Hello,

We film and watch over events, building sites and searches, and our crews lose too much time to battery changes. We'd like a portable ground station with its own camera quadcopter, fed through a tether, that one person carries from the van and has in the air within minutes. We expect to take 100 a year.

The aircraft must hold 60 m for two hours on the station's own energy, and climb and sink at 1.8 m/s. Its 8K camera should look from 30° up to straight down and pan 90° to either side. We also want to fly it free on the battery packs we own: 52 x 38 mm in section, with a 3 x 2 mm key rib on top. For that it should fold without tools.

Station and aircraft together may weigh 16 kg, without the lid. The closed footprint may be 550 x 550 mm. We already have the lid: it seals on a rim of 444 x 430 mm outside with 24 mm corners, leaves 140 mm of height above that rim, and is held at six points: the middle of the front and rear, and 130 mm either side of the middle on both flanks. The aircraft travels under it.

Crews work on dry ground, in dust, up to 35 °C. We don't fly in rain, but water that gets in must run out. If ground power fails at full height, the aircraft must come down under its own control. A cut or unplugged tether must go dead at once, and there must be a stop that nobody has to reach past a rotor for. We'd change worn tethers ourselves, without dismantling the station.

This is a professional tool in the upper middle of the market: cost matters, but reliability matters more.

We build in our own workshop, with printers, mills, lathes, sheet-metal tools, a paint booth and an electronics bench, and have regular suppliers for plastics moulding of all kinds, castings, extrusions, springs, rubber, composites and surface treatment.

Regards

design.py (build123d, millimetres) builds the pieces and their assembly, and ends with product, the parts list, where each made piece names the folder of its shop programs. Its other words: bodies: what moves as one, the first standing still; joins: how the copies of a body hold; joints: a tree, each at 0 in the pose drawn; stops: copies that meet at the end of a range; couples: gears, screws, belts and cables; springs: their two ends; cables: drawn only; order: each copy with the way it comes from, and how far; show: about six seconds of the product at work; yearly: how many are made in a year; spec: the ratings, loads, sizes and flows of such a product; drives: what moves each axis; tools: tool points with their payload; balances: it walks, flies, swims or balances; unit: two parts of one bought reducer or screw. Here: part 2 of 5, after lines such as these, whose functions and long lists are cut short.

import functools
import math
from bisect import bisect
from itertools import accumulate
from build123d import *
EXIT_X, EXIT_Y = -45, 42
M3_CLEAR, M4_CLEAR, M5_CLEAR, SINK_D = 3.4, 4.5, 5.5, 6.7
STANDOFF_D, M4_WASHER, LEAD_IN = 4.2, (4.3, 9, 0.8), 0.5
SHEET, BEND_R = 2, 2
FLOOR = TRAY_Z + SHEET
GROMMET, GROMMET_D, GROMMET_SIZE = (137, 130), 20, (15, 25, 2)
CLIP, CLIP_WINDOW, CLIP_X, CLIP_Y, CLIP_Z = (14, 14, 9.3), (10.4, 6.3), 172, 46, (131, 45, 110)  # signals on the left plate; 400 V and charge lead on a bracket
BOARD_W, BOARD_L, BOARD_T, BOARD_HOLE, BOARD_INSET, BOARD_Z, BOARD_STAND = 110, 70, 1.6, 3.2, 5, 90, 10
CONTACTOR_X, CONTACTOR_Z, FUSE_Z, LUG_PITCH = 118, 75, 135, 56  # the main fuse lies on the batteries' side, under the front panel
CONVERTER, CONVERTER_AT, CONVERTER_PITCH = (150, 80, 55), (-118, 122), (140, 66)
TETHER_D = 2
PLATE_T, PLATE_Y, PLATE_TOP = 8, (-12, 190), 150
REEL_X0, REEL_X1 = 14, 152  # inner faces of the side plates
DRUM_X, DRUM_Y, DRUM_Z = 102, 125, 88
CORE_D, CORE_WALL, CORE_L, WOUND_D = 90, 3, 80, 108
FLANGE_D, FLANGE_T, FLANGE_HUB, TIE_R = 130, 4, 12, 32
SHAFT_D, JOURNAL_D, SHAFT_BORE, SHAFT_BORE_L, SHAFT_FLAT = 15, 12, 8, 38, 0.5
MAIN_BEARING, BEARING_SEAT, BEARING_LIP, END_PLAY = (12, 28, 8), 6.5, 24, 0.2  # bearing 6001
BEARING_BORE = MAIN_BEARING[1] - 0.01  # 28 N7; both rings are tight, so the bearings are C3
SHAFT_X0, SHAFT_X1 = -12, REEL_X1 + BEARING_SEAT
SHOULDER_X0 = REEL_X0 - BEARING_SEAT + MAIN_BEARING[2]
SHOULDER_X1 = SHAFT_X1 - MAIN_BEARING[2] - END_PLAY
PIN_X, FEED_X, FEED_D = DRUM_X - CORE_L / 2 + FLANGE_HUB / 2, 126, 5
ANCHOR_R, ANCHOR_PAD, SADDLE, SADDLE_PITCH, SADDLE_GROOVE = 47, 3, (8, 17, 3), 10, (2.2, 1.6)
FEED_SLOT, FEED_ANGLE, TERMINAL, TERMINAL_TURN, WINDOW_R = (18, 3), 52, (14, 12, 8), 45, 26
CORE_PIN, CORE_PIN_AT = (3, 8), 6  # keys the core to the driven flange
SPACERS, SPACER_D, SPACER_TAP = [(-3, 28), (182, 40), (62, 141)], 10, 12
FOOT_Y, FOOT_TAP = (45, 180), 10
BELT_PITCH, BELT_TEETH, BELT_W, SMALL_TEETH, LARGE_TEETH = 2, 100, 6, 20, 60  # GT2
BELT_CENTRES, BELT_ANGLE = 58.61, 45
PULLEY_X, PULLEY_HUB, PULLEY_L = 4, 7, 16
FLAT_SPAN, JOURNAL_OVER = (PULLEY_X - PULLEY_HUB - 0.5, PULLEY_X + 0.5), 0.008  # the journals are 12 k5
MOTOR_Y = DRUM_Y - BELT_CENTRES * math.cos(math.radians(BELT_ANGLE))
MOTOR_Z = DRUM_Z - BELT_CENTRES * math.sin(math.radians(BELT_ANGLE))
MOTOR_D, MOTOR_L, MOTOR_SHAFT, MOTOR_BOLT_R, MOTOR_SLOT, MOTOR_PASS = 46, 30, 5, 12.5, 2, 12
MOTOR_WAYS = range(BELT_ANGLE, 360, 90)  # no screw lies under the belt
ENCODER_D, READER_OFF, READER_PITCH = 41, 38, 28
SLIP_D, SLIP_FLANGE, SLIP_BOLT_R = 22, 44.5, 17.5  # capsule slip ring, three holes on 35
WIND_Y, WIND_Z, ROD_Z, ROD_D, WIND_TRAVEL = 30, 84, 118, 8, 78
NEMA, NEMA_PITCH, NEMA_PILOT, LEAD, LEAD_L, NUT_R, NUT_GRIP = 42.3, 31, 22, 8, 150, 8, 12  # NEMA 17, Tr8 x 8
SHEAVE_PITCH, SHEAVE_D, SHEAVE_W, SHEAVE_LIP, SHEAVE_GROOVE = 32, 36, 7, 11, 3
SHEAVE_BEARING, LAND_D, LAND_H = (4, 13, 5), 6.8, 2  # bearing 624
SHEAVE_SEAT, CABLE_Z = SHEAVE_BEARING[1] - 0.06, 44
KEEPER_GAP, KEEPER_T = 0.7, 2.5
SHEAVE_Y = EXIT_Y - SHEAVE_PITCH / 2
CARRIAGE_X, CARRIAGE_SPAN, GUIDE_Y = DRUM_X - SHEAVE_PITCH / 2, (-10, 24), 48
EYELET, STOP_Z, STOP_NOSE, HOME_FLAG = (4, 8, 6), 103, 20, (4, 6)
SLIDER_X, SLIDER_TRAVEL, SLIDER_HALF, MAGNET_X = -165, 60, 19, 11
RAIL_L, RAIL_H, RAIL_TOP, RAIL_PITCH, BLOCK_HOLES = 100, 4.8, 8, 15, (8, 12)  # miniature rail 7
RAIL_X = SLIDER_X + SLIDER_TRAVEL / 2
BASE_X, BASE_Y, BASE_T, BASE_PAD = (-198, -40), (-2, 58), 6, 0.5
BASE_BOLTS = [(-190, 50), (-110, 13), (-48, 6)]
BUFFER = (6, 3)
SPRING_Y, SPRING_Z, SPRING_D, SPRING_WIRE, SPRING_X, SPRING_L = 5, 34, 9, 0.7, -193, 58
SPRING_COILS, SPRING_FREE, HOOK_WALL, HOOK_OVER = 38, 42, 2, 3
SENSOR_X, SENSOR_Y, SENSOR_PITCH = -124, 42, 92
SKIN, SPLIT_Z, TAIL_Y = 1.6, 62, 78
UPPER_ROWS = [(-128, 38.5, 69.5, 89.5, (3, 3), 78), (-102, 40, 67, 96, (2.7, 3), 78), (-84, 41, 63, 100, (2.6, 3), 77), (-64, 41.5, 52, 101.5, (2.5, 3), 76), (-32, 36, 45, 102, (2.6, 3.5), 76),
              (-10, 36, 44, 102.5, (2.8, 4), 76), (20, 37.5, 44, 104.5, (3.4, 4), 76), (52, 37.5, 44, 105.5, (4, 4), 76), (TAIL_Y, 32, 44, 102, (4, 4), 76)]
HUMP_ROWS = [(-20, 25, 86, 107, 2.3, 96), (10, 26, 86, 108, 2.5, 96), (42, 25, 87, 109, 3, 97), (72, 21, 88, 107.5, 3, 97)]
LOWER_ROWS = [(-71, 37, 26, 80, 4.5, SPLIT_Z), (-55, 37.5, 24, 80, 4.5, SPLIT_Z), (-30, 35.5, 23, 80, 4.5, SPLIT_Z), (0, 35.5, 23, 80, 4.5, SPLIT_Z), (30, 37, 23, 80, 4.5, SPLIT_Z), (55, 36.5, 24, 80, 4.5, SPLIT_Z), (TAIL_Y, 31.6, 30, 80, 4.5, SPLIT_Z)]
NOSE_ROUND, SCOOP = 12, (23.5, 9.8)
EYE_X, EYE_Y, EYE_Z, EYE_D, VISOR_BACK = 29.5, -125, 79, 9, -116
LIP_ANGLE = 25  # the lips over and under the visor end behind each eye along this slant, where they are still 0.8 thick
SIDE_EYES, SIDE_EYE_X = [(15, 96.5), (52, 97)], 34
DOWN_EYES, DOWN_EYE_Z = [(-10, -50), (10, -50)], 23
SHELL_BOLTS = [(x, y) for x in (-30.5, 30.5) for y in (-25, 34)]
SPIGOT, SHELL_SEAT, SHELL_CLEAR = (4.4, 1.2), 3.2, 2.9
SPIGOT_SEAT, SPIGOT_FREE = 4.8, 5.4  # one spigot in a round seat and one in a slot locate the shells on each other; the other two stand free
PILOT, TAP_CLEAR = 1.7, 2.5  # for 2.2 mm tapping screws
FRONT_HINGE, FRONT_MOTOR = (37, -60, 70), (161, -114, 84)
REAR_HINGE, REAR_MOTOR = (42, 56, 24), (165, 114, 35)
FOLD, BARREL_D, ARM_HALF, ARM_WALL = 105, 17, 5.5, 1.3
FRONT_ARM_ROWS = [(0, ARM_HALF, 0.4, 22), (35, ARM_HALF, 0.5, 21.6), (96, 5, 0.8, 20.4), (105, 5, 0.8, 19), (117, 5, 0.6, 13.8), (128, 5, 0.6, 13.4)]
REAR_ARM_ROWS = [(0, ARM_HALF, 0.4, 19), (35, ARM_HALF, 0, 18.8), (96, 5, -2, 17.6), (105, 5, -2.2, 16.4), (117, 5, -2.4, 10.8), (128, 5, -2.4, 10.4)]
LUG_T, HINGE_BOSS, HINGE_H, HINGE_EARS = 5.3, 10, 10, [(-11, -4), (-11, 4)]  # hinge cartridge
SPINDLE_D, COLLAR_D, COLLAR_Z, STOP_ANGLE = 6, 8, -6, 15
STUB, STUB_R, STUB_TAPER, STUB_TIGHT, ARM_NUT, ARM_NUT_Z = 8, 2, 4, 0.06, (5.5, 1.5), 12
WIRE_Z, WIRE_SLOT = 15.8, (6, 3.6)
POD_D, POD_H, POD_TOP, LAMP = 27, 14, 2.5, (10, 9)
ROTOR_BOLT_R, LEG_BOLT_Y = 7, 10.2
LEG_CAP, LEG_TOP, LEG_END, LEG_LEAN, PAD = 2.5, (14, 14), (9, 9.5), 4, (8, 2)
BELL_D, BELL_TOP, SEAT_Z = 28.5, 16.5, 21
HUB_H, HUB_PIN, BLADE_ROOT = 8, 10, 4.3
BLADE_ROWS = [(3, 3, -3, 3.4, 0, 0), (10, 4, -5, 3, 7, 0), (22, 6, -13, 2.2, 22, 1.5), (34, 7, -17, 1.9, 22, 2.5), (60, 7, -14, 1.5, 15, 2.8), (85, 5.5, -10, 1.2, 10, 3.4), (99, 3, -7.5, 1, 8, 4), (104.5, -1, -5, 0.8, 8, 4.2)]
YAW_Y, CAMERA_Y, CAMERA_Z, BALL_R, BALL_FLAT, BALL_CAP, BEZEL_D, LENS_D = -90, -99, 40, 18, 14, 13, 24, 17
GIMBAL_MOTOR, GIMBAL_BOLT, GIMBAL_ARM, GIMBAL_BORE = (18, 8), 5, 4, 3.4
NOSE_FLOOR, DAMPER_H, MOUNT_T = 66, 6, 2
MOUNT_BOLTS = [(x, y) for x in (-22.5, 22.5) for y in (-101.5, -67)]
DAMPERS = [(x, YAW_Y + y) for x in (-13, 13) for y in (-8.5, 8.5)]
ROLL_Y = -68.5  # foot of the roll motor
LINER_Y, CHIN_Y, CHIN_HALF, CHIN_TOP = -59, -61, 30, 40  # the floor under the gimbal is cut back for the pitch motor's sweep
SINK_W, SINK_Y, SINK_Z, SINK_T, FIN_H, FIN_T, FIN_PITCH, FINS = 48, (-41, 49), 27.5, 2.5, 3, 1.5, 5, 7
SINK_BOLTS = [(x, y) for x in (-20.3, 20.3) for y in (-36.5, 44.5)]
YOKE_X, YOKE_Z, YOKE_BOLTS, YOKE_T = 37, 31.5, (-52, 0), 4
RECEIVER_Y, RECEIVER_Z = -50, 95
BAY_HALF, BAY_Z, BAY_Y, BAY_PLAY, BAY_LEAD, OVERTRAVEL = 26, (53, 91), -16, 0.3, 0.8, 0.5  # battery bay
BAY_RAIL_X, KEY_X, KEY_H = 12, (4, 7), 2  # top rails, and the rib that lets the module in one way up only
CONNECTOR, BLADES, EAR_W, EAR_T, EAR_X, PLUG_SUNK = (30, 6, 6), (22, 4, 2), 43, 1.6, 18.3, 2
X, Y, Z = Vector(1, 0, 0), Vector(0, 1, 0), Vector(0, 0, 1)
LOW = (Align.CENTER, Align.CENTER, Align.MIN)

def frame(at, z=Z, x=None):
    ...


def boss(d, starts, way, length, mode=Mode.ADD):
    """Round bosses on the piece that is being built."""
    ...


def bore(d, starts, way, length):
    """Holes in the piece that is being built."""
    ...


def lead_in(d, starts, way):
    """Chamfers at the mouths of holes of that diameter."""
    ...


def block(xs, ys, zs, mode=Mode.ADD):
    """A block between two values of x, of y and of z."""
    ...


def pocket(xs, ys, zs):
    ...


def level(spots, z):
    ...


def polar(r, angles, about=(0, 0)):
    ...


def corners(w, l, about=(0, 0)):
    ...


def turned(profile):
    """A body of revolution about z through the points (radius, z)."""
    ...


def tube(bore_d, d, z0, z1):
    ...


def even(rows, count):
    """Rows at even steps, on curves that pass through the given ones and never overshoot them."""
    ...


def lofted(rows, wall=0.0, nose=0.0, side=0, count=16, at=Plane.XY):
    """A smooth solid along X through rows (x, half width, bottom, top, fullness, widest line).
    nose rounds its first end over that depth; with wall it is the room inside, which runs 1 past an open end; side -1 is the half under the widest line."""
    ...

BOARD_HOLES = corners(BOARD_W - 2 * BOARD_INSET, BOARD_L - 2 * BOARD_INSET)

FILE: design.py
def make_converter():
    w, l, h = CONVERTER
    with BuildPart() as converter:
        Box(w, l, 2, align=LOW)
        Box(w - 20, l, h - 18, align=LOW)
        with Locations((0, 0, h - 18)):
            with GridLocations(0, 7.8, 1, 11):
                Box(w - 20, 2, 18, align=LOW)
        bore(M3_CLEAR, level(corners(*CONVERTER_PITCH), 0), Z, 2)
    return converter.part


def make_board():
    with BuildPart() as board:
        with BuildSketch():
            Rectangle(BOARD_W, BOARD_L)
            with Locations(*BOARD_HOLES):
                Circle(BOARD_HOLE / 2, mode=Mode.SUBTRACT)
        extrude(amount=BOARD_T)
    return board.part


def make_control_board():
    return make_board()


def make_driver_board():
    return make_board()


def make_lugged_box(w, l, h):
    """Contactor, fuse holder and line guard: a case with two lugs and two studs."""
    with BuildPart() as case:
        Box(w, l, h, align=LOW)
        fillet(case.edges().filter_by(Axis.Z), 3)
        Box(12, LUG_PITCH + 10, 2, align=LOW)
        bore(M3_CLEAR, [(0, s * LUG_PITCH / 2, 0) for s in (-1, 1)], Z, 2)
        boss(5, [(0, s * l / 4, h) for s in (-1, 1)], Z, 5)
    return case.part


def make_grommet():
    bore_d, flange, thick = GROMMET_SIZE
    with BuildPart() as grommet:
        with Locations((0, 0, thick / 2), (0, 0, -SHEET - thick / 2)):
            Cylinder(flange / 2, thick)
        fillet(grommet.edges(), 0.4 * thick)
        boss(GROMMET_D, [(0, 0, 0)], -Z, SHEET)
        bore(bore_d, [(0, 0, thick)], -Z, SHEET + 2 * thick)
        fillet(grommet.edges().filter_by(GeomType.CIRCLE).filter_by(lambda e: abs(e.radius - bore_d / 2) < 0.01), 0.2 * thick)
    return grommet.part


def make_cable_clip():
    """The cables run along y, and snap in through the slit."""
    (w, l, h), (wide, high) = CLIP, CLIP_WINDOW
    with BuildPart() as clip:
        Box(w, l, 1.5, align=LOW)
        Box(w, 5, h, align=LOW)
        pocket((-wide / 2, wide / 2), (-l, l), (1.5, 1.5 + high))
        pocket((-0.6, 0.6), (-l, l), (2, h))
    return clip.part


# ================================================================ reel
# The side plates lie flat: their x is the station's y, their y its z.
DRUM, MOTOR, WIND = (DRUM_Y, DRUM_Z), (MOTOR_Y, MOTOR_Z), (WIND_Y, WIND_Z)
TIES = SPACERS + [(WIND_Y, ROD_Z)]
MOTOR_BOLTS = polar(MOTOR_BOLT_R, MOTOR_WAYS, MOTOR)
STEPPER_BOLTS = corners(NEMA_PITCH, NEMA_PITCH, WIND)
READER_BOLTS = [(DRUM_Y + READER_OFF, DRUM_Z + s * READER_PITCH / 2) for s in (-1, 1)]
SLIP_BOLTS = polar(SLIP_BOLT_R, (90, 210, 330), DRUM)
SADDLE_BOLTS = [(0, ANCHOR_R + s * SADDLE_PITCH / 2) for s in (-1, 1)]
LEFT_WINDOWS = [((12, 48), 36, 20), ((140, 43), 56, 32), ((132, 129), 96, 24), ((6, 128), 20, 28)]
RIGHT_WINDOWS = [((48, 52), 90, 30), ((136, 43), 62, 32), ((132, 129), 96, 24), ((6, 110), 20, 62), ((72, 102), 48, 46), ((168, 88), 26, 38)]


def plate_blank(windows, holes):
    """A side plate as the laser cuts it."""
    with BuildSketch() as blank:
        with Locations((sum(PLATE_Y) / 2, (FLOOR + PLATE_TOP) / 2)):
            RectangleRounded(PLATE_Y[1] - PLATE_Y[0], PLATE_TOP - FLOOR, 5)
        for at, w, h in windows:
            with Locations(at):
                RectangleRounded(w, h, 6, mode=Mode.SUBTRACT)
        for at, d in holes:
            with Locations(at):
                Circle(d / 2, mode=Mode.SUBTRACT)
    return blank.sketch


def left_blank():
    return plate_blank(LEFT_WINDOWS, [(DRUM, BEARING_LIP), (MOTOR, MOTOR_PASS), (WIND, NEMA_PILOT + 0.4)])


def right_blank():
    return plate_blank(RIGHT_WINDOWS, [(DRUM, BEARING_LIP), (WIND, 10.2)])


def make_left_plate():
    with BuildPart() as plate:
        extrude(left_blank(), amount=PLATE_T)
        bore(BEARING_BORE, level([DRUM], PLATE_T), -Z, BEARING_SEAT)
        bore(M4_CLEAR, level(TIES, 0), Z, PLATE_T)
        bore(M3_CLEAR, level(STEPPER_BOLTS, 0), Z, PLATE_T)
        bore(3, level(READER_BOLTS, 0), Z, PLATE_T)
        with BuildSketch():
            with Locations(*MOTOR_BOLTS):
                SlotCenterToCenter(MOTOR_SLOT, M3_CLEAR, rotation=BELT_ANGLE)  # the belt is tightened here
        extrude(amount=PLATE_T, mode=Mode.SUBTRACT)
        bore(4, [(y, FLOOR, PLATE_T / 2) for y in FOOT_Y], Y, FOOT_TAP)
        bore(3.3, [(y, FLOOR, PLATE_T / 2) for y in FOOT_Y], Y, FOOT_TAP + 1.5)
    return plate.part


def make_right_plate():
    with BuildPart() as plate:
        extrude(right_blank(), amount=PLATE_T)
        bore(BEARING_BORE, level([DRUM], 0), Z, BEARING_SEAT)
        bore(M4_CLEAR, level(TIES, 0), Z, PLATE_T)
        bore(3, level(SLIP_BOLTS, 0), Z, PLATE_T)
        bore(4, [(y, FLOOR, PLATE_T / 2) for y in FOOT_Y], Y, FOOT_TAP)
        bore(3.3, [(y, FLOOR, PLATE_T / 2) for y in FOOT_Y], Y, FOOT_TAP + 1.5)
    return plate.part


def make_tie_rod(d):
    with BuildPart() as rod:
        Cylinder(d / 2, REEL_X1 - REEL_X0, align=LOW)
        chamfer(rod.edges().filter_by(GeomType.CIRCLE), 0.5)
        for z, way in ((0, Z), (REEL_X1 - REEL_X0, -Z)):
            bore(4, [(0, 0, z)], way, SPACER_TAP)
            bore(3.3, [(0, 0, z)], way, SPACER_TAP + 1.5)
    return rod.part


def make_reel_spacer():
    return make_tie_rod(SPACER_D)


def make_drum_shaft():
    """Its z is the station's x. The slip ring's leads run through the bore and the cross hole."""
    j, r, c = (JOURNAL_D + JOURNAL_OVER) / 2, SHAFT_D / 2, 0.5
    with BuildPart() as shaft:
        add(turned([(0, SHAFT_X0), (j - c, SHAFT_X0), (j, SHAFT_X0 + c), (j, SHOULDER_X0), (r - c, SHOULDER_X0), (r, SHOULDER_X0 + c),
                    (r, SHOULDER_X1 - c), (r - c, SHOULDER_X1), (j, SHOULDER_X1), (j, SHAFT_X1 - c), (j - c, SHAFT_X1), (0, SHAFT_X1)]))
        bore(SHAFT_BORE, [(0, 0, SHAFT_X1)], -Z, SHAFT_BORE_L)
        bore(FEED_D, [(0, 0, FEED_X)], Y, SHAFT_D)
        bore(3, [(0, -SHAFT_D, PIN_X)], Y, 2 * SHAFT_D)
        pocket((-j, j), (j - SHAFT_FLAT, j), FLAT_SPAN)  # flat for the pulley's set screw
    return shaft.part


def make_drum_flange():
    spigot = CORE_D / 2 - CORE_WALL - 0.2
    with BuildPart() as flange:
        add(turned([(SHAFT_D / 2 + 0.18, 0), (FLANGE_D / 2, 0), (FLANGE_D / 2, FLANGE_T - 2), (FLANGE_D / 2 - 5, FLANGE_T), (spigot, FLANGE_T), (spigot, FLANGE_T + 3), (spigot - 1, FLANGE_T + 4),
                    (spigot - 3, FLANGE_T + 4), (spigot - 3, FLANGE_T), (13, FLANGE_T), (13, FLANGE_T + FLANGE_HUB), (SHAFT_D / 2 + 0.18, FLANGE_T + FLANGE_HUB)]))
        bore(M4_CLEAR, level(polar(TIE_R, (30, 150, 270)), 0), Z, FLANGE_T)
        bore(18, level(polar(WINDOW_R, (90, 210, 330)), 0), Z, FLANGE_T)
        block((-SADDLE[0] / 2 - 1, SADDLE[0] / 2 + 1), (ANCHOR_R - SADDLE_PITCH, ANCHOR_R + SADDLE_PITCH), (0, -ANCHOR_PAD))
        bore(4, level(SADDLE_BOLTS, -ANCHOR_PAD), Z, 5.8)
        with BuildSketch():  # the tether's slanting way out
            with Locations(*polar(ANCHOR_R, [FEED_ANGLE])):
                SlotOverall(*FEED_SLOT, rotation=FEED_ANGLE + 90)
        extrude(amount=FLANGE_T, mode=Mode.SUBTRACT)
        bore(3, [(0, -13, FLANGE_T + FLANGE_HUB / 2)], Y, 26)
        lead_in(SHAFT_D + 0.36, [(0, 0, FLANGE_T + FLANGE_HUB)], -Z)
        with BuildSketch(Plane.XY.offset(FLANGE_T)):  # lug for the core's pin
            Circle(spigot)
            with Locations((0, CORE_PIN[1] - CORE_D / 2)):
                Rectangle(10, CORE_PIN[1], align=(Align.CENTER, Align.MAX), mode=Mode.INTERSECT)
        extrude(amount=CORE_PIN_AT + 4)
        bore(CORE_PIN[0], [(0, -CORE_D / 2, FLANGE_T + CORE_PIN_AT)], Y, CORE_PIN[1] + 1)
    return flange.part


def make_drum_core():
    with BuildPart() as core:
        add(tube(CORE_D - 2 * CORE_WALL, CORE_D, 0, CORE_L))
        bore(CORE_PIN[0], [(0, 0, CORE_PIN_AT)], -Y, CORE_D)
    return core.part


def make_tether_anchor():
    with BuildPart() as saddle:
        Box(*SADDLE, align=LOW)
        Box(SADDLE[0], *SADDLE_GROOVE, align=LOW, mode=Mode.SUBTRACT)
        bore(M3_CLEAR, [(x, y - ANCHOR_R, 0) for x, y in SADDLE_BOLTS], Z, SADDLE[2])
    return saddle.part


def make_tether_winding():
    """Five layers of forty turns, and six turns on a sixth."""
    r, turns = WOUND_D / 2 - TETHER_D / 2, round(CORE_L / TETHER_D)
    pitch = (CORE_L - 0.2) / turns
    ridges = [p for k in range(turns) for h in (r + 1.7 * (k >= turns - 6),) for p in ((h + 0.4, 0.1 + k * pitch), (h + 1, 0.1 + (k + 0.5) * pitch))]
    return turned([(CORE_D / 2, 0.1), *ridges, (r + 0.4, CORE_L - 0.1), (CORE_D / 2, CORE_L - 0.1)])


BELT_R1, BELT_R2 = (n * BELT_PITCH / (2 * math.pi) for n in (SMALL_TEETH, LARGE_TEETH))
BELT_LEAN = math.asin((BELT_R1 - BELT_R2) / BELT_CENTRES)
BELT_RUN = BELT_CENTRES * math.cos(BELT_LEAN)
BELT_WRAP = BELT_R2 * (math.pi - 2 * BELT_LEAN)


def on_belt(s, h):
    """The point s along the belt from the motor's pulley, and h outside its pitch line."""
    sin, cos = math.sin(BELT_LEAN), math.cos(BELT_LEAN)
    if s < BELT_RUN:
        return (BELT_R1 + h) * sin + s * cos, (BELT_R1 + h) * cos - s * sin
    if (s := s - BELT_RUN) < BELT_WRAP:
        return polar(BELT_R2 + h, [90 - math.degrees(BELT_LEAN + s / BELT_R2)], (BELT_CENTRES, 0))[0]
    if (s := s - BELT_WRAP) < BELT_RUN:
        return BELT_CENTRES + (BELT_R2 + h) * sin - s * cos, -(BELT_R2 + h) * cos - s * sin
    return polar(BELT_R1 + h, [math.degrees(BELT_LEAN - (s - BELT_RUN) / BELT_R1) - 90])[0]


def make_belt():
    back = [on_belt(s, 0.4) for s in (0, BELT_RUN, BELT_RUN + BELT_WRAP, 2 * BELT_RUN + BELT_WRAP)]
    with BuildPart() as belt:
        with BuildSketch():
            with BuildLine():
                Line(back[0], back[1])
                ThreePointArc(back[1], (BELT_CENTRES + BELT_R2 + 0.4, 0), back[2])
                Line(back[2], back[3])
                ThreePointArc(back[3], (-BELT_R1 - 0.4, 0), back[0])
            make_face()
            Polygon(*[on_belt((k + 0.5) * BELT_PITCH + u, -h) for k in range(BELT_TEETH) for u, h in ((-0.6, 0.24), (-0.25, 0.9), (0.25, 0.9), (0.6, 0.24))][::-1], align=None, mode=Mode.SUBTRACT)
        extrude(amount=BELT_W / 2, both=True)
    return belt.part


def make_belt_pulley(teeth, bore_d, hub, screw):
    """A GT2 pulley, hub up; its set screw points along y."""
    r, large = teeth * BELT_PITCH / (2 * math.pi), teeth == LARGE_TEETH
    x, y = on_belt(BELT_PITCH * ((BELT_TEETH // 2 - 10 if large else BELT_TEETH - 2) + 0.5), 0)
    phase = BELT_ANGLE + math.degrees(math.atan2(y, x - large * BELT_CENTRES))
    with BuildPart() as pulley:
        with BuildSketch(Plane.XY.offset(-PULLEY_L)):
            Polygon(*[polar(r - h, [phase + math.degrees((k * BELT_PITCH + u) / r)])[0] for k in range(teeth) for u, h in ((-0.72, 0.26), (-0.42, 1), (0.42, 1), (0.72, 0.26))], align=None)
        extrude(amount=PULLEY_L - PULLEY_HUB)
        boss(2 * r + 3.5, [(0, 0, -PULLEY_L), (0, 0, -PULLEY_HUB - 1)], Z, 1)
        boss(hub, [(0, 0, 0)], -Z, PULLEY_HUB)
        bore(bore_d + 0.03, [(0, 0, 0)], -Z, PULLEY_L)
        bore(screw, [(0, 0, -PULLEY_HUB / 2)], Y, hub)
    return pulley.part


def make_reel_motor_stator():
    with BuildPart() as stator:
        add(turned([(MOTOR_SHAFT / 2 + 0.05, 0), (MOTOR_D / 2 - 1, 0), (MOTOR_D / 2 - 1, 5), (20.5, 5), (20.5, MOTOR_L - 4), (MOTOR_SHAFT / 2 + 0.05, MOTOR_L - 4)]))
        bore(3, level(polar(MOTOR_BOLT_R, MOTOR_WAYS), 0), Z, 5)
    return stator.part


def make_reel_motor_rotor():
    end, r = SHAFT_X0 - REEL_X0, MOTOR_SHAFT / 2
    with BuildPart() as rotor:
        add(turned([(0, end), (r, end), (r, MOTOR_L - 3.9), (21, MOTOR_L - 3.9), (21, 5.5), (MOTOR_D / 2, 5.5), (MOTOR_D / 2, MOTOR_L - 2), (MOTOR_D / 2 - 4, MOTOR_L), (0, MOTOR_L)]))
        pocket((-r, r), (r - SHAFT_FLAT, r), (end, PULLEY_X - REEL_X0))
    return rotor.part


def make_encoder_ring():
    with BuildPart() as ring:
        add(turned([(SHAFT_D / 2 + 0.03, 0), (ENCODER_D / 2, 0), (ENCODER_D / 2, 10), (12.5, 10), (12.5, 18), (SHAFT_D / 2 + 0.03, 18)]))
        bore(3, [(0, 0, 14)], Y, 13)
    return ring.part


def make_encoder_reader():
    with BuildPart() as reader:
        block((ENCODER_D / 2 + 0.5, ENCODER_D / 2 + 25.5), (-17.5, 17.5), (0, 10))
        bore(M3_CLEAR, [(READER_OFF, s * READER_PITCH / 2, 0) for s in (-1, 1)], Z, 10)
    return reader.part


def make_slip_ring_case():
    with BuildPart() as case:
        add(turned([(SHAFT_BORE / 2 + 0.05, 0), (SLIP_FLANGE / 2, 0), (SLIP_FLANGE / 2, 2.5), (SLIP_D / 2, 2.5), (SLIP_D / 2, 28), (0, 28), (0, 22.1), (SHAFT_BORE / 2 + 0.05, 22.1)]))
        bore(M3_CLEAR, level(polar(SLIP_BOLT_R, (90, 210, 330)), 0), Z, 2.5)
    return case.part


def make_stepper_case():
    with BuildPart() as case:
        with BuildSketch() as square:
            Rectangle(NEMA, NEMA)
            chamfer(square.vertices(), 4.5)
        extrude(amount=-34)
        boss(NEMA_PILOT, [(0, 0, 0)], Z, 2)
        bore(8.1, [(0, 0, 2)], -Z, 32.1)
        bore(3, level(corners(NEMA_PITCH, NEMA_PITCH), 0), -Z, 4.5)
    return case.part


def make_lead_nut():
    with BuildPart() as nut:
        add(turned([(4, -3.5), (11, -3.5), (11, 0), (5.1, 0), (5.1, 11.5), (4, 11.5)]))
        bore(3.5, level(polar(NUT_R, range(0, 360, 90)), 0), -Z, 3.5)
    return nut.part


def sheave_seat(at, way):
    """The land on which a pulley's bearing is clamped, and the hole for its insert. at: the pulley's middle; way: toward the seat."""
    face = Vector(at) + way * (SHEAVE_BEARING[2] / 2)
    boss(LAND_D, [face], way, LAND_H + 0.5)
    bore(5, [face], way, 7.5)


SHEAVE_BACK = SHEAVE_BEARING[2] / 2 + LAND_H


def keeper(place, span, floor):
    """A wall round a pulley's wrap, so near its rim that a slack tether can't leave the groove. place: z toward the pulley's screw, x toward the wall."""
    r, top = SHEAVE_D / 2 + KEEPER_GAP, SHEAVE_W / 2
    with BuildPart() as wall:
        with BuildSketch(Plane.XZ):
            Polygon((5, -SHEAVE_BACK), (5, -SHEAVE_BACK - floor), (r + KEEPER_T, -SHEAVE_BACK - floor), (r + KEEPER_T, top), (r, top), (r, -SHEAVE_BACK), align=None)
        revolve(axis=Axis.Z, revolution_arc=span)
    return place * Rot(0, 0, -span / 2) * wall.part


def make_carriage():
    """The level wind's carriage; x = 0 is its pulley's axis."""
    x0, x1 = CARRIAGE_SPAN
    eye = SHEAVE_PITCH / 2
    with BuildPart() as carriage:
        boss(25, [(x0, WIND_Y, WIND_Z)], X, x1 - x0)
        boss(17, [(x0, WIND_Y, ROD_Z)], X, x1 - x0)
        block((x0, x1), (WIND_Y - 3, WIND_Y + 3), (WIND_Z, ROD_Z))
        boss(8, [(x0 - STOP_NOSE, WIND_Y, STOP_Z)], X, x1 - x0 + STOP_NOSE)  # meets a buffer at each end
        block((x0 - STOP_NOSE, x0), (WIND_Y, WIND_Y + HOME_FLAG[0]), (STOP_Z, STOP_Z + HOME_FLAG[1]))  # the flag that the home sensor sees
        boss(13, [(0, SHEAVE_Y, CABLE_Z + SHEAVE_BACK)], Z, WIND_Z - CABLE_Z - 8)
        with BuildSketch(Plane.YZ.offset(eye - 7)):
            Polygon((WIND_Y, WIND_Z), (WIND_Y, WIND_Z - 11), (GUIDE_Y, CABLE_Z + 16), (GUIDE_Y, CABLE_Z - 8), (GUIDE_Y + EYELET[2], CABLE_Z - 8), (GUIDE_Y + EYELET[2], CABLE_Z + 22), (WIND_Y + 10, WIND_Z), align=None)
        extrude(amount=14, dir=(1, 0, 0))
        add(keeper(frame((0, SHEAVE_Y, CABLE_Z), -Z, X - Y), 50, 3))
        sheave_seat((0, SHEAVE_Y, CABLE_Z), Z)
        bore(EYELET[1] + 0.1, [(eye, GUIDE_Y, CABLE_Z)], Y, EYELET[2])
        bore(10.5, [(x0, WIND_Y, WIND_Z)], X, 11.8)
        bore(8.6, [(x0, WIND_Y, WIND_Z)], X, x1 - x0)
        bore(10.1, [(x0, WIND_Y, ROD_Z)], X, x1 - x0)
        lead_in(10.1, [(x0, WIND_Y, ROD_Z)], X)
        lead_in(10.1, [(x1, WIND_Y, ROD_Z)], -X)
        lead_in(10.5, [(x0, WIND_Y, WIND_Z)], X)
        lead_in(EYELET[1] + 0.1, [(eye, GUIDE_Y + EYELET[2], CABLE_Z)], -Y)
        bore(M3_CLEAR, [(x0, WIND_Y + s * NUT_R, WIND_Z) for s in (-1, 1)], X, NUT_GRIP)
        for s in (-1, 1):
            bore(6, [(x0 + NUT_GRIP, WIND_Y + s * NUT_R, WIND_Z)], X, x1 - x0)
    return carriage.part


def make_cable_pulley():
    """Its lip lies between bearing and mount, so that it stays on even if its press relaxes."""
    w, root, seat = SHEAVE_W / 2, (SHEAVE_PITCH - TETHER_D) / 2, SHEAVE_SEAT / 2
    with BuildPart() as pulley:
        add(turned([(seat + 0.4, -w), (SHEAVE_D / 2, -w), (SHEAVE_D / 2, w), (SHEAVE_LIP / 2, w), (SHEAVE_LIP / 2, SHEAVE_BEARING[2] / 2), (seat, SHEAVE_BEARING[2] / 2), (seat, 0.4 - w)]))
        with BuildSketch(Plane.XZ):
            with Locations((root, 0)):
                SlotOverall(10, SHEAVE_GROOVE, align=(Align.MIN, Align.CENTER))
        revolve(axis=Axis.Z, mode=Mode.SUBTRACT)
    return pulley.part


BASE_TOP = FLOOR + BASE_T
BLOCK_Z = BASE_TOP + RAIL_TOP
BUFFER_Z = BLOCK_Z + 4
RAIL_BOLTS = [(RAIL_X + k * RAIL_PITCH, SHEAVE_Y) for k in (-3, -1, 1, 3)]
SENSOR_BOLTS = [(SENSOR_X + s * SENSOR_PITCH / 2, SENSOR_Y) for s in (-1, 1)]
EXIT_SHEAVE = (EXIT_X - SHEAVE_PITCH / 2, EXIT_Y, CABLE_Z + SHEAVE_PITCH / 2)
STOP_X = (SLIDER_X - SLIDER_HALF - BUFFER[1], SLIDER_X + SLIDER_TRAVEL + SLIDER_HALF + BUFFER[1])


def make_tension_base():
    x, y, z = EXIT_SHEAVE
    with BuildPart() as base:
        with BuildSketch(Plane.XY.offset(FLOOR)):
            with Locations((sum(BASE_X) / 2, sum(BASE_Y) / 2)):
                RectangleRounded(BASE_X[1] - BASE_X[0], BASE_Y[1] - BASE_Y[0], 2)
            with Locations((-63, 25)):
                RectangleRounded(22, 26, 4, mode=Mode.SUBTRACT)
        extrude(amount=BASE_T)
        for face, s in zip(STOP_X, (-1, 1)):
            block((face, face + 6 * s), (SHEAVE_Y - 6, SHEAVE_Y + 6), (BASE_TOP, BUFFER_Z + BUFFER[0] / 2))
        block((BASE_X[0], SPRING_X), (SPRING_Y - 5, SPRING_Y + 5), (BASE_TOP, SPRING_Z + HOOK_OVER))
        pocket((BASE_X[0], SPRING_X - HOOK_WALL), (SPRING_Y - 5, SPRING_Y + 5), (SPRING_Z - HOOK_OVER, CABLE_Z))
        bore(2, [(BASE_X[0], SPRING_Y, SPRING_Z)], X, 5)  # eye for the spring's hook
        with BuildSketch(Plane.XZ.offset(-y - SHEAVE_BACK)):
            Polygon((x - 12, BASE_TOP), (x + 12, BASE_TOP), (x + 7, z), (x - 7, z), align=None)
            with Locations((x, z)):
                Circle(7)
        extrude(amount=10, dir=(0, 1, 0))
        add(keeper(frame(EXIT_SHEAVE, -Y, X - Z), 50, 3))
        sheave_seat(EXIT_SHEAVE, Y)
        boss(9, level(BASE_BOLTS, BASE_TOP), Z, BASE_PAD)  # the screws clamp these, and stay clear of their standoffs
        bore(STANDOFF_D + 0.3, level(BASE_BOLTS, FLOOR), Z, BASE_T + BASE_PAD)
        bore(3, level(RAIL_BOLTS, FLOOR), Z, BASE_T)
        bore(PILOT, level(SENSOR_BOLTS, FLOOR), Z, BASE_T)
    return base.part


def make_slider():
    """x = y = 0 is its pulley's axis."""
    hook, side = SPRING_X + SPRING_L - SLIDER_X, SPRING_Y - SHEAVE_Y
    top = CABLE_Z - SHEAVE_BACK
    with BuildPart() as slider:
        block((-SLIDER_HALF, SLIDER_HALF), (-9, 9), (BLOCK_Z, top))
        block((0, hook + 5), (-14, -8), (BLOCK_Z, top - 2))
        block((hook, hook + 5), (side - 5, -8), (SPRING_Z - 5, SPRING_Z + HOOK_OVER))
        pocket((hook + HOOK_WALL, hook + 5), (side - 5, side + 3), (SPRING_Z - HOOK_OVER, CABLE_Z))
        bore(2, [(hook, side, SPRING_Z)], X, 5)  # eye for the spring's hook
        add(keeper(frame((0, 0, CABLE_Z), Z, -X), 110, 1.2))
        sheave_seat((0, 0, CABLE_Z), -Z)
        bore(2.4, level(corners(*BLOCK_HOLES), BLOCK_Z), Z, 10)
        bore(4.2, level(corners(*BLOCK_HOLES), BLOCK_Z + 2.8), Z, 10)
        bore(6.1, [(MAGNET_X, 9, BUFFER_Z + 0.25)], -Y, 3)
    return slider.part


def make_rail():
    with BuildPart() as rail:
        Box(RAIL_L, 7, RAIL_H, align=LOW)
        for s in (-1, 1):
            pocket((-RAIL_L, RAIL_L), (s * 2.9, s * 4), (2.6, 3.8))
        bore(2.4, [(k * RAIL_PITCH, 0, 0) for k in range(-3, 4)], Z, RAIL_H)
        bore(4.2, [(k * RAIL_PITCH, 0, RAIL_H) for k in range(-3, 4)], -Z, 2.3)
    return rail.part


def make_rail_block():
    with BuildPart() as runner:
        block((-11.25, 11.25), (-8.5, 8.5), (1.5, RAIL_TOP))
        pocket((-12, 12), (-3.53, 3.53), (0, RAIL_H + 0.03))
        for s in (-1, 1):
            block((-11.25, 11.25), (s * 2.93, s * 4), (2.63, 3.77))
        bore(2, level(corners(*BLOCK_HOLES), RAIL_TOP), -Z, 2.7)
    return runner.part


def make_position_sensor():
    with BuildPart() as sensor:
        Box(SENSOR_PITCH - 8, 9, 14, align=LOW)
        Box(SENSOR_PITCH + 6, 9, 2, align=LOW)
        bore(TAP_CLEAR, [(s * SENSOR_PITCH / 2, 0, 0) for s in (-1, 1)], Z, 2)
    return sensor.part


def make_tension_spring():
    return tube(SPRING_D - 2 * SPRING_WIRE, SPRING_D, 0, SPRING_L)


# ================================================================ aircraft
ALONG_Y = Plane((0, 0, 0), x_dir=Y, z_dir=Z)
SIDES = (-1, 1)


def arm_frame(hinge, motor, s):
    """On the hinge's axis at the arm's underside, x toward the motor."""
    return Location((s * hinge[0], hinge[1], hinge[2]), math.degrees(math.atan2(motor[1] - hinge[1], s * (motor[0] - hinge[0]))))


def pod_frame(hinge, motor):
    """The motor's seat, from the arm's frame."""
    return Pos(math.dist(hinge[:2], motor[:2]), 0, motor[2] - hinge[2])


# Front left, front right, rear left, rear right, as seen from ahead; the way each folds, and each rotor turns.
ARMS = [arm_frame(h, m, s) for h, m in ((FRONT_HINGE, FRONT_MOTOR), (REAR_HINGE, REAR_MOTOR)) for s in SIDES]
PODS = [pod_frame(FRONT_HINGE, FRONT_MOTOR)] * 2 + [pod_frame(REAR_HINGE, REAR_MOTOR)] * 2
FOLDS, SPINS = (-1, 1, 1, -1), (1, -1, -1, 1)
ROTOR_BOLTS = polar(ROTOR_BOLT_R, (0, 120, 240))
LEG_BOLTS = [(0, -LEG_BOLT_Y), (0, LEG_BOLT_Y)]
SOCKET_BACK = BAY_Y - OVERTRAVEL - CONNECTOR[1]  # the module can go in past its latches
SOCKET_Z, SOCKET_BOLTS = BAY_Z[0] + SKIN, [(s * EAR_X, SOCKET_BACK + CONNECTOR[1] / 2) for s in SIDES]

PLUG_BOLTS = [(s * EAR_X, SOCKET_Z + CONNECTOR[2] / 2) for s in SIDES]
WIRE_WAY = 180 + FOLD / 2  # where an arm's wires enter the body


def arm_room(k, high, grow):
    """What arm k sweeps near its root, grown by grow."""
    half, turn = ARM_HALF + 0.5 + grow, FOLDS[k]
    ends = [Vector(*polar(half, [turn * a])[0]) for a in (-90, FOLD + 90)]
    far = [Vector(*polar(70, [turn * a])[0]) for a in (0, FOLD / 2, FOLD)]
    with BuildPart() as room:
        with BuildSketch(Plane.XY.offset(-0.3 - grow)):
            Circle(BARREL_D / 2 + 0.6 + grow)
            Polygon(*[tuple(p)[:2] for p in (ends[0], ends[0] + far[0], far[1], ends[1] + far[2], ends[1], Vector())][::turn], align=None)
        extrude(amount=high + 0.9 + 2 * grow)
    return ARMS[k] * room.part


def hinge_lug(k, r, z0, z1):
    with BuildPart() as lug:
        with BuildSketch(Plane.XY.offset(z0)):
            Circle(r)
            with Locations((-8, 0)):
                RectangleRounded(16, 16, 3)
        extrude(amount=z1 - z0)
    return ARMS[k] * lug.part


def hinge_seat(k):
    """The holes for cartridge k, its screws and its arm's wires."""
    with BuildPart() as holes:
        with BuildSketch(Plane.XY.offset(-LUG_T)):
            Circle(6.8)
            with Locations((-7.5, 0)):
                RectangleRounded(13.6, 14, 3)
        extrude(amount=-4)
        boss(HINGE_BOSS + 0.2, [(0, 0, -LUG_T)], Z, LUG_T)
        add(Solid.make_cone(HINGE_BOSS / 2 + 0.1 + LEAD_IN, HINGE_BOSS / 2 + 0.1, LEAD_IN, Plane.XY.offset(-LUG_T)))
        boss(PILOT, level(HINGE_EARS, -LUG_T), Z, 6.2)
        boss(4.6, [(0, 0, WIRE_Z)], Vector(*polar(1, [FOLDS[k] * WIRE_WAY])[0]), 22)
    return ARMS[k] * holes.part


def visor_outline(grow):
    with BuildSketch(Plane.XZ.offset(-VISOR_BACK)) as outline:
        half = [(0, 82), (15, 82), (22, 76), (EYE_X - 2, 73), (EYE_X, 85.5), (0, 85.2)]
        Polygon(*half, *[(-x, z) for x, z in half[-2:0:-1]], align=None)
        with Locations((-EYE_X - 0.8, EYE_Z), (EYE_X + 0.8, EYE_Z)):
            SlotOverall(16, 14)
        if grow:
            offset(amount=grow)
    return outline.sketch


def scoop_outline(y, grow):
    with BuildSketch(Plane.XZ.offset(-y)) as outline:
        with Locations((0, HUMP_ROWS[0][5])):
            Ellipse(SCOOP[0] + grow, SCOOP[1] + grow)
            Rectangle(60, 30, align=(Align.CENTER, Align.MAX), mode=Mode.SUBTRACT)
    return outline.sketch


def bay_outline(y, grow):
    with BuildSketch(Plane.XZ.offset(-y)) as outline:
        with Locations((0, sum(BAY_Z) / 2)):
            RectangleRounded(2 * (BAY_HALF + grow), BAY_Z[1] - BAY_Z[0] + 2 * grow, 4 + grow)
    return outline.sketch


def bay_mouth():
    """The lead-in of the bay."""
    loft([bay_outline(TAIL_Y + BAY_LEAD, BAY_PLAY + 2 * BAY_LEAD), bay_outline(TAIL_Y - BAY_LEAD, BAY_PLAY)], mode=Mode.SUBTRACT)


def make_upper_shell():
    scoop_y, high = HUMP_ROWS[0][0], FRONT_ARM_ROWS[0][3] + 0.4
    with BuildPart() as hump_room:
        add(lofted(HUMP_ROWS, SKIN, count=8, at=ALONG_Y))
        block((-50, 50), (scoop_y + 4, HUMP_ROWS[-1][0] - SKIN), (0, 130), Mode.INTERSECT)
    with BuildPart() as room:
        add(lofted(UPPER_ROWS, SKIN, NOSE_ROUND, count=30, at=ALONG_Y))
        add(hump_room.part)
        pocket((-50, 50), (-140, VISOR_BACK + SKIN), (0, 130))
        pocket((-50, 50), (-140, LINER_Y + 4), (0, NOSE_FLOOR + 2.5))
        pocket((-50, 50), (TAIL_Y - 4, 90), (0, 130))  # the tail frame, behind which the module's latches catch
        pocket((-14, 14), (RECEIVER_Y - 14, RECEIVER_Y + 14), (RECEIVER_Z, 130))
        add([arm_room(k, high, SKIN) for k in (0, 1)], mode=Mode.SUBTRACT)
        add([hinge_lug(k, 9, -12, 2) for k in (0, 1)], mode=Mode.SUBTRACT)
        bore(6.4, level(SHELL_BOLTS + MOUNT_BOLTS, 50), Z, 24)
        for s in SIDES:
            pocket((s * 30.5, s * 50), (-28, -22), (50, 73))
            pocket((s * 30.5, s * 50), (31, 37), (50, 73))
            pocket((s * BAY_RAIL_X, s * (BAY_RAIL_X + SKIN)), (BAY_Y + 4, 90), (BAY_Z[1] + BAY_PLAY, 130))  # the rails that hold the module's nose down on its way to the socket
    with BuildPart() as shell:
        add(lofted(UPPER_ROWS, 0, NOSE_ROUND, count=30, at=ALONG_Y))
        add(lofted(HUMP_ROWS, count=8, at=ALONG_Y))
        block((-26, 26), (-106, -80), (NOSE_FLOOR, NOSE_FLOOR + 6))
        add([hinge_lug(k, 7.5, -12, -0.3) for k in (0, 1)])
        add(room.part, mode=Mode.SUBTRACT)
        pocket((-60, 60), (-140, 90), (0, SPLIT_Z))
        pocket((-27, 27), (-106, LINER_Y), (0, NOSE_FLOOR))
        pocket((-18, 18), (-103.5, -72), (0, NOSE_FLOOR + 4))
        add([arm_room(k, high, 0) for k in (0, 1)], mode=Mode.SUBTRACT)
        add([hinge_seat(k) for k in (0, 1)], mode=Mode.SUBTRACT)
        extrude(visor_outline(0.15), amount=20, dir=-Y, mode=Mode.SUBTRACT)
        with BuildSketch():
            Polygon((EYE_X, VISOR_BACK), *polar(15, [-90 - LIP_ANGLE], (EYE_X, VISOR_BACK)), (50, VISOR_BACK - 15), (50, VISOR_BACK), align=None)
            mirror(about=Plane.YZ)
        extrude(amount=130, dir=Z, mode=Mode.SUBTRACT)
        bore(3, [(s * (EYE_X - 2), VISOR_BACK, EYE_Z) for s in SIDES], Y, 4)
        extrude(scoop_outline(scoop_y - 0.2, 0), amount=6, dir=Y, mode=Mode.SUBTRACT)
        extrude(bay_outline(TAIL_Y, BAY_PLAY), amount=6, dir=-Y, mode=Mode.SUBTRACT)
        bay_mouth()
        pocket((KEY_X[0] - 0.5, KEY_X[1] + 0.5), (TAIL_Y - 6, 90), (BAY_Z[1], BAY_Z[1] + KEY_H + 0.5))
        for s in SIDES:
            boss(EYE_D + 2.4, [(s * SIDE_EYE_X, y, z) for y, z in SIDE_EYES], -X * s, 7)
            bore(EYE_D + 0.1, [(s * (SIDE_EYE_X - 5), y, z) for y, z in SIDE_EYES], X * s, 15)
            bore(3, [(s * SIDE_EYE_X, y, z) for y, z in SIDE_EYES], -X * s, 9)
            with BuildSketch(Plane.YZ.offset(s * 30)):
                with Locations((3, 80)):
                    with GridLocations(7.5, 0, 5, 1):
                        SlotOverall(9, 1.8, rotation=75)  # gills
            extrude(amount=s * 12, mode=Mode.SUBTRACT)
        boss(SPIGOT[0], level(SHELL_BOLTS, SPLIT_Z), -Z, SPIGOT[1])
        bore(PILOT, level(SHELL_BOLTS, SPLIT_Z - SPIGOT[1]) + level(MOUNT_BOLTS, NOSE_FLOOR), Z, 7)
    return shell.part


def make_lower_shell():
    high, floor = REAR_ARM_ROWS[0][3] + 0.4, BAY_Z[0] - 0.1
    with BuildPart() as room:
        add(lofted(LOWER_ROWS, SKIN, side=-1, count=12, at=ALONG_Y))
        pocket((-50, 50), (TAIL_Y - SKIN, 90), (0, 70))
        pocket((-50, 50), (SOCKET_BACK - 2, 90), (floor - SKIN, floor))
        pocket((-18, 18), (SOCKET_BACK - 2, SOCKET_BACK), (floor - 1, SPLIT_Z - 0.2))  # wall and seat for the battery socket
        pocket((-EAR_W / 2 - 2, EAR_W / 2 + 2), (SOCKET_BACK - 2, SOCKET_BACK + CONNECTOR[1]), (floor - 1, SOCKET_Z + EAR_T))
        bore(5, level(SOCKET_BOLTS, floor), -Z, 5.5)
        pocket((-27, 27), (SINK_Y[0] - 2, SINK_Y[1] + 2), (0, SINK_Z + 2))
        for s in SIDES:
            pocket((s * (BAY_HALF + BAY_PLAY), s * (BAY_HALF + 2)), (BAY_Y, 90), (floor - 1, floor + 7))
            bore(6, [(s * 26, y, YOKE_Z) for y in YOKE_BOLTS], X * s, 15)
        bore(6, level(SINK_BOLTS, 0), Z, SINK_Z + 8)
        bore(7.6, level(SHELL_BOLTS, 0), Z, 70)
        bore(EYE_D + 3, level(DOWN_EYES, 0), Z, DOWN_EYE_Z + 7)
        add([arm_room(k, high, SKIN) for k in (2, 3)], mode=Mode.SUBTRACT)
    with BuildPart() as shell:
        add(lofted(LOWER_ROWS, side=-1, count=12, at=ALONG_Y))
        for s in SIDES:
            boss(7, [(s * YOKE_X, y, YOKE_Z) for y in YOKE_BOLTS], -X * s, 9)
        add(room.part, mode=Mode.SUBTRACT)
        add([hinge_lug(k, 10.5, -LUG_T, high + 4) for k in (2, 3)])
        add([arm_room(k, high, 0) for k in (2, 3)], mode=Mode.SUBTRACT)
        add([hinge_seat(k) for k in (2, 3)], mode=Mode.SUBTRACT)
        pocket((-SINK_W / 2 - 0.3, SINK_W / 2 + 0.3), (SINK_Y[0] - 0.3, SINK_Y[1] + 0.3), (0, SINK_Z))
        pocket((-19, 19), (-32, 40), (0, SINK_Z + 3))
        extrude(bay_outline(TAIL_Y, BAY_PLAY), amount=3, dir=-Y, mode=Mode.SUBTRACT)
        bay_mouth()
        pocket((-EAR_W / 2 - 0.15, EAR_W / 2 + 0.15), (SOCKET_BACK, BAY_Y), (SOCKET_Z, SPLIT_Z))
        bore(PILOT, level(SOCKET_BOLTS, SOCKET_Z), -Z, 6)
        with BuildSketch():
            with Locations((0, CHIN_Y)):
                RectangleRounded(2 * CHIN_HALF, 30, 9, align=(Align.CENTER, Align.MAX))
        extrude(amount=CHIN_TOP, mode=Mode.SUBTRACT)
        bore(PILOT, level(SINK_BOLTS, SINK_Z), Z, 6.5)
        bore(4.8, level(SHELL_BOLTS, 0), Z, SPLIT_Z - SHELL_SEAT)
        with BuildSketch(Plane.XY.offset(SPLIT_Z)):
            with Locations(SHELL_BOLTS[0]):
                Circle(SPIGOT_SEAT / 2)
            with Locations(SHELL_BOLTS[1]):
                SlotOverall(SPIGOT_FREE, SPIGOT_SEAT, rotation=90)
            with Locations(*SHELL_BOLTS[2:]):
                Circle(SPIGOT_FREE / 2)
        extrude(amount=-SPIGOT[1] - 0.1, mode=Mode.SUBTRACT)
        bore(SHELL_CLEAR, level(SHELL_BOLTS, 0), Z, SPLIT_Z)
        bore(EYE_D + 0.1, level(DOWN_EYES, 0), Z, DOWN_EYE_Z + 5)
        bore(3, level(DOWN_EYES, 0), Z, DOWN_EYE_Z + 8)
        bore(6, [(0, SOCKET_BACK - 3, floor + 4.5)], Y, 4)
        for s in SIDES:
            bore(PILOT, [(s * YOKE_X, y, YOKE_Z) for y in YOKE_BOLTS], -X * s, 7)
            with BuildSketch(Plane.YZ.offset(s * 29)):
                with Locations((14, 43)):
                    with GridLocations(7.5, 0, 3, 1):
                        SlotOverall(10, 1.8, rotation=90)  # gills
            extrude(amount=s * 12, mode=Mode.SUBTRACT)
    return shell.part


def make_bay_liner():
    """The dark wall behind the gimbal, through which the cooling air enters."""
    with BuildPart() as liner:
        add(lofted(LOWER_ROWS, SKIN + 0.1, side=-1, count=12, at=ALONG_Y))
        block((-50, 50), (LINER_Y, LINER_Y + 2), (0, SPLIT_Z - 0.1), Mode.INTERSECT)
        for s in SIDES:
            pocket((s * 19, s * 50), (-80, 0), (SPLIT_Z - 1, 70))
        with BuildSketch(Plane.XZ.offset(-LINER_Y)):
            with Locations((0, 45)):
                with GridLocations(6, 0, 9, 1):
                    SlotOverall(18, 2, rotation=90)
        extrude(amount=-2, mode=Mode.SUBTRACT)
    return liner.part


def make_visor():
    with BuildPart() as visor:
        extrude(visor_outline(0), amount=14, dir=-Y)
        with BuildSketch(Plane.XY.offset(60)):
            with Locations((0, VISOR_BACK + 1)):
                Ellipse(UPPER_ROWS[0][1] + 0.2, NOSE_ROUND + 0.6)
        extrude(amount=40, mode=Mode.INTERSECT)
        boss(EYE_D + 2.6, [(s * EYE_X, EYE_Y, EYE_Z) for s in SIDES], Y, VISOR_BACK - EYE_Y)
        bore(EYE_D + 0.1, [(s * EYE_X, EYE_Y + 5, EYE_Z) for s in SIDES], -Y, 10)
        bore(3, [(s * (EYE_X - 2), VISOR_BACK, EYE_Z) for s in SIDES], -Y, 6)
    return visor.part


def make_scoop_grille():
    with BuildPart() as grille:
        extrude(scoop_outline(HUMP_ROWS[0][0], -0.1), amount=2.5, dir=Y)
        with Locations((0, HUMP_ROWS[0][0], 102.8)):
            with GridLocations(4, 0, 5, 1):
                Box(1.6, 8, 3, mode=Mode.SUBTRACT)
    return grille.part


def make_vision_camera():
    with BuildPart() as eye:
        add(turned([(0, -5), (EYE_D / 2, -5), (EYE_D / 2, 0), (3.2, 0), (2.6, -0.8), (1.5, -0.3), (0, -0.1)]))
    return eye.part


def stub(size):
    """The square taper on which an arm sits."""
    with BuildPart() as taper:
        with BuildSketch():
            RectangleRounded(size, size, STUB_R)
        extrude(amount=HINGE_H)
        draft(taper.faces().sort_by(Axis.Z)[1:-1], Plane.XY, STUB_TAPER)
    return taper.part


def arm(rows, pod):
    x, _, top = pod.position
    high = rows[0][3] + 0.4
    with BuildPart() as hollow:
        add(lofted(rows, ARM_WALL, count=24))
        block((BARREL_D / 2 - 1, x - 10.5), (-10, 10), (-10, 30), Mode.INTERSECT)
    with BuildPart() as part:
        Cylinder(BARREL_D / 2, high, align=LOW)
        fillet(part.edges().group_by(Axis.Z)[-1], 1.8)
        add(lofted(rows, count=24))
        bore(BELL_D + 2, [(x, 0, top)], Z, POD_H)
        boss(POD_D, [(x, 0, top)], -Z, POD_H)
        bore(POD_D - 3.2, [(x, 0, top - POD_TOP)], -Z, POD_H)
        add(hollow.part, mode=Mode.SUBTRACT)
        boss(4.8, [(x + u, v, top - 1) for u, v in LEG_BOLTS], -Z, POD_H - 1)
        bore(PILOT, [(x + u, v, top - POD_H) for u, v in LEG_BOLTS], Z, 7)
        bore(2.9, [(x + u, v, top) for u, v in ROTOR_BOLTS], -Z, POD_TOP)
        bore(4.4, [(x - 8.5, 0, top)], -Z, POD_TOP)
        pocket((x + 10, x + POD_D), (-LAMP[0] / 2, LAMP[0] / 2), (top - 3, top - 3 - LAMP[1]))
        add(stub(STUB - STUB_TIGHT), mode=Mode.SUBTRACT)
        bore(M3_CLEAR, [(0, 0, HINGE_H - 1)], Z, WIRE_Z - HINGE_H)
        with BuildSketch(Plane.XY.offset(ARM_NUT_Z)):
            RegularPolygon(ARM_NUT[0] / 2 + 0.1, 6, major_radius=False)
        extrude(amount=WIRE_Z - ARM_NUT_Z, mode=Mode.SUBTRACT)
        with BuildSketch(Plane.XY.offset(WIRE_Z)):  # the wires' way over the cartridge, by which the nut goes in
            half = WIRE_SLOT[0] / 2
            Polygon((10, -half), (10, half), (0, half), *polar(16, (122, 180, 238)), (0, -half), align=None)
        extrude(amount=WIRE_SLOT[1] / 2, both=True, mode=Mode.SUBTRACT)
    return part.part


def make_front_arm():
    return arm(FRONT_ARM_ROWS, PODS[0])


def make_rear_arm():
    return arm(REAR_ARM_ROWS, PODS[2])


def leg_end(motor):
    """The end of a leg, from the pod's underside."""
    drop = motor[2] - POD_H - PAD[1]
    return Vector(-drop * math.tan(math.radians(LEG_LEAN)), 0, -drop)


def leg(motor, antenna):
    end = leg_end(motor)
    with BuildPart() as part:
        add(turned([(0, 0), (POD_D / 2, 0), (POD_D / 2, -0.8), (POD_D / 2 - 0.8, -LEG_CAP), (0, -LEG_CAP)]))
        for at, (w, l) in (((0, 0, -1), LEG_TOP), (end, LEG_END)):
            with BuildSketch(Plane(at)):
                RectangleRounded(w, l, 0.4 * w)
        loft()
        for at, (w, l) in (((0, 0, 0), (LEG_TOP[0] - 3, LEG_TOP[1] - 3)), (end * 0.55, (7.5, 8))):
            with BuildSketch(Plane(at)):
                RectangleRounded(w, l, 0.4 * w)
        loft(mode=Mode.SUBTRACT)
        if antenna:
            pocket((-3, -2), (-3.1, 3.1), (0, -52))
        bore(TAP_CLEAR, level(LEG_BOLTS, 0), -Z, LEG_CAP)
    return part.part


def make_front_leg():
    return leg(FRONT_MOTOR, True)


def make_rear_leg():
    return leg(REAR_MOTOR, False)


def make_box(w, l, h, r=0):
    """Bought modules that are plain boxes."""
    with BuildPart() as box:
        Box(w, l, h, align=LOW)
        if r:
            fillet(box.edges().filter_by(Axis.Y), r)
    return box.part


def make_lamp():
    with BuildPart() as lamp:
        block((POD_D / 2 - 3, POD_D / 2 + 1.3), (0.05 - LAMP[0] / 2, LAMP[0] / 2 - 0.05), (-3.05, -2.95 - LAMP[1]))
        fillet(lamp.faces().sort_by(Axis.X)[-1].edges(), 1.8)
    return lamp.part


def make_hinge_base(turn):
    """The fixed half of a hinge cartridge, with the pocket that ends its swing."""
    with BuildPart() as base:
        with BuildSketch(Plane.XY.offset(-LUG_T)):
            Circle(6.5)
            with Locations((-7.5, 0)):
                RectangleRounded(13, 13.4, 2.8)
            with Locations(*HINGE_EARS):
                Circle(TAP_CLEAR / 2, mode=Mode.SUBTRACT)
        extrude(amount=-1.2)
        boss(HINGE_BOSS, [(0, 0, -LUG_T)], Z, LUG_T - 0.05)
        bore(SPINDLE_D + 0.06, [(0, 0, 0)], -Z, LUG_T)
        bore(COLLAR_D + 0.1, [(0, 0, 0.05 - LUG_T)], -Z, 2)
        with BuildSketch(Plane.XY.offset(-3)):
            Polygon((0, 0), *polar(4.4, [turn * a for a in range(-STOP_ANGLE, FOLD + STOP_ANGLE + 1, 15)][::turn]), align=None)
        extrude(amount=2, mode=Mode.SUBTRACT)
    return base.part


def make_hinge_barrel():
    """The turning half: taper, hollow spindle, stop peg and collar."""
    with BuildPart() as barrel:
        add(stub(STUB))
        boss(SPINDLE_D, [(0, 0, 0)], -Z, LUG_T)
        boss(COLLAR_D, [(0, 0, COLLAR_Z)], Z, -LUG_T - COLLAR_Z)
        with BuildSketch(Plane.XY.offset(-2.9)):
            Polygon((0, 0), *polar(4.2, (-STOP_ANGLE, STOP_ANGLE)), align=None)
        extrude(amount=1.8)
        bore(3.2, [(0, 0, COLLAR_Z)], Z, HINGE_H - COLLAR_Z)
    return barrel.part


def make_rotor_stator():
    with BuildPart() as stator:
        add(turned([(2.05, 0), (POD_D / 2 - 0.7, 0), (POD_D / 2 - 0.7, 2.5), (11.8, 2.5), (11.8, BELL_TOP - 2), (2.05, BELL_TOP - 2)]))
        bore(2.5, level(ROTOR_BOLTS, 0), Z, 3.5)
    return stator.part


def make_rotor_bell():
    return turned([(0, 0.5), (2, 0.5), (2, BELL_TOP - 1.9), (12.1, BELL_TOP - 1.9), (12.1, 3), (BELL_D / 2 - 0.8, 3), (BELL_D / 2, 3.8), (BELL_D / 2, BELL_TOP), (0, BELL_TOP)])


def make_rotor_cap():
    with BuildPart() as cap:
        add(turned([(0, BELL_TOP), (BELL_D / 2 - 0.5, BELL_TOP), (10.5, SEAT_Z - 2), (9, SEAT_Z - 2), (9, SEAT_Z), (0, SEAT_Z)]))
        block((-3.5, 3.5), (-2.5, 2.5), (SEAT_Z, SEAT_Z + 3))  # drives the hub
        bore(3, [(0, 0, SEAT_Z + 3)], -Z, 6)
    return cap.part


def make_propeller_hub():
    gap = (HUB_H - BLADE_ROOT) / 2 - 0.1
    with BuildPart() as hub:
        for z in (0, HUB_H - gap):
            with BuildSketch(Plane.XY.offset(z)):
                SlotCenterToCenter(2 * HUB_PIN, 10.5, rotation=90)
                Circle(9 if z == 0 else 7)
            extrude(amount=gap)
        block((-5.2, 5.2), (-4.8, 4.8), (0, HUB_H))
        boss(3, [(0, s * HUB_PIN, 0) for s in SIDES], Z, HUB_H)
        pocket((-3.55, 3.55), (-2.55, 2.55), (0, 3.2))
        bore(3.2, [(0, 0, 0)], Z, HUB_H)
        bore(6, [(0, 0, HUB_H)], -Z, 1.8)
    return hub.part


def airfoil(x, lead, trail, thick, pitch, droop):
    """A blade's section: flat below, thickest at a third of its chord."""
    half, low = (lead - trail) / 2, -thick / 2
    nose, crown, tail = Vector(x, -half, low), Vector(x, -half / 3, thick / 2), Vector(x, half, low)
    edges = [Edge.make_bezier(nose, (x, -half, thick / 2), crown), Edge.make_bezier(crown, (x, 0.8 * half, thick / 2), tail), Edge.make_line(tail, nose)]
    return Pos(0, -(lead + trail) / 2, -droop) * Rot(-pitch, 0, 0) * Wire(edges)


def make_blade(spin):
    with BuildPart() as blade:
        add(Solid.make_loft([airfoil(*row) for row in even(BLADE_ROWS, 16)]))
        Cylinder(4.7, BLADE_ROOT)
        bore(3.1, [(0, 0, -5)], Z, 10)
        if spin > 0:
            mirror(about=Plane.XZ, mode=Mode.REPLACE)
    return blade.part


# ---------------------------------------------------------------- gimbal
PLATE_Z = NOSE_FLOOR + DAMPER_H
YAW_FACE = PLATE_Z - GIMBAL_MOTOR[1]
ROLL_FACE = ROLL_Y - GIMBAL_MOTOR[1]
PITCH_X = -BALL_FLAT - GIMBAL_MOTOR[1]
# The foot of each motor, z toward its rotor: yaw, roll, pitch.
GIMBAL_MOTORS = [frame((0, YAW_Y, PLATE_Z), -Z, X), frame((0, ROLL_Y, CAMERA_Z), -Y, X), frame((PITCH_X, CAMERA_Y, CAMERA_Z), X, Z)]


def motor_holes(k, rotor):
    """The counterbored screw holes and the cable's hole at gimbal motor k."""
    face = Plane(GIMBAL_MOTORS[k] * Pos(0, 0, GIMBAL_MOTOR[1] * rotor))
    way = face.z_dir * (1 if rotor else -1)
    spots = [face.origin + face.x_dir * (s * GIMBAL_BOLT) for s in SIDES]
    bore(1.9, spots, way, GIMBAL_ARM)
    bore(3.3, [p + way * 2 for p in spots], way, GIMBAL_ARM - 1)
    bore(GIMBAL_BORE, [face.origin], way, GIMBAL_ARM)


def make_gimbal_stator():
    with BuildPart() as stator:
        add(turned([(2.55, 0), (GIMBAL_MOTOR[0] / 2, 0), (GIMBAL_MOTOR[0] / 2, 2.5), (7, 2.5), (7, 5.3), (2.55, 5.3)]))
        bore(1.6, [(s * GIMBAL_BOLT, 0, 0) for s in SIDES], Z, 2.5)
    return stator.part


def make_gimbal_rotor():
    r, h = GIMBAL_MOTOR[0] / 2, GIMBAL_MOTOR[1]
    with BuildPart() as rotor:
        add(turned([(GIMBAL_BORE / 2, 0.3), (2.5, 0.3), (2.5, 5.35), (7.3, 5.35), (7.3, 2.8), (r, 2.8), (r, h), (GIMBAL_BORE / 2, h)]))
        bore(1.6, [(s * GIMBAL_BOLT, 0, h) for s in SIDES], -Z, 2.5)
    return rotor.part


def make_gimbal_mount():
    with BuildPart() as mount:
        with BuildSketch():
            with Locations((0, -84.2)):
                RectangleRounded(53, 43, 4)
            with Locations((0, YAW_Y)):
                Circle(GIMBAL_MOTOR[0] / 2 + 1.5, mode=Mode.SUBTRACT)
            with Locations(*MOUNT_BOLTS):
                Circle(TAP_CLEAR / 2, mode=Mode.SUBTRACT)
            with Locations(*DAMPERS):
                Circle(1.5, mode=Mode.SUBTRACT)
        extrude(amount=MOUNT_T)
    return mount.part


def make_gimbal_plate():
    with BuildPart() as plate:
        with BuildSketch():
            with Locations((0, YAW_Y)):
                RectangleRounded(34, 25, 4)
                Circle(GIMBAL_BORE / 2, mode=Mode.SUBTRACT)
            with Locations(*[(s * GIMBAL_BOLT, YAW_Y) for s in SIDES]):
                Circle(1, mode=Mode.SUBTRACT)
            with Locations(*DAMPERS):
                Circle(1.5, mode=Mode.SUBTRACT)
        extrude(amount=MOUNT_T)
    return plate.part


def make_damper():
    """Each end has a head, which is pulled through its plate."""
    half = [(0, -MOUNT_T - 0.8), (1.4, -MOUNT_T - 0.8), (2.1, -MOUNT_T), (1.5, -MOUNT_T), (1.5, 0), (2.6, 0), (3.5, 2)]
    return turned(half + [(r, DAMPER_H - z) for r, z in half[::-1]])
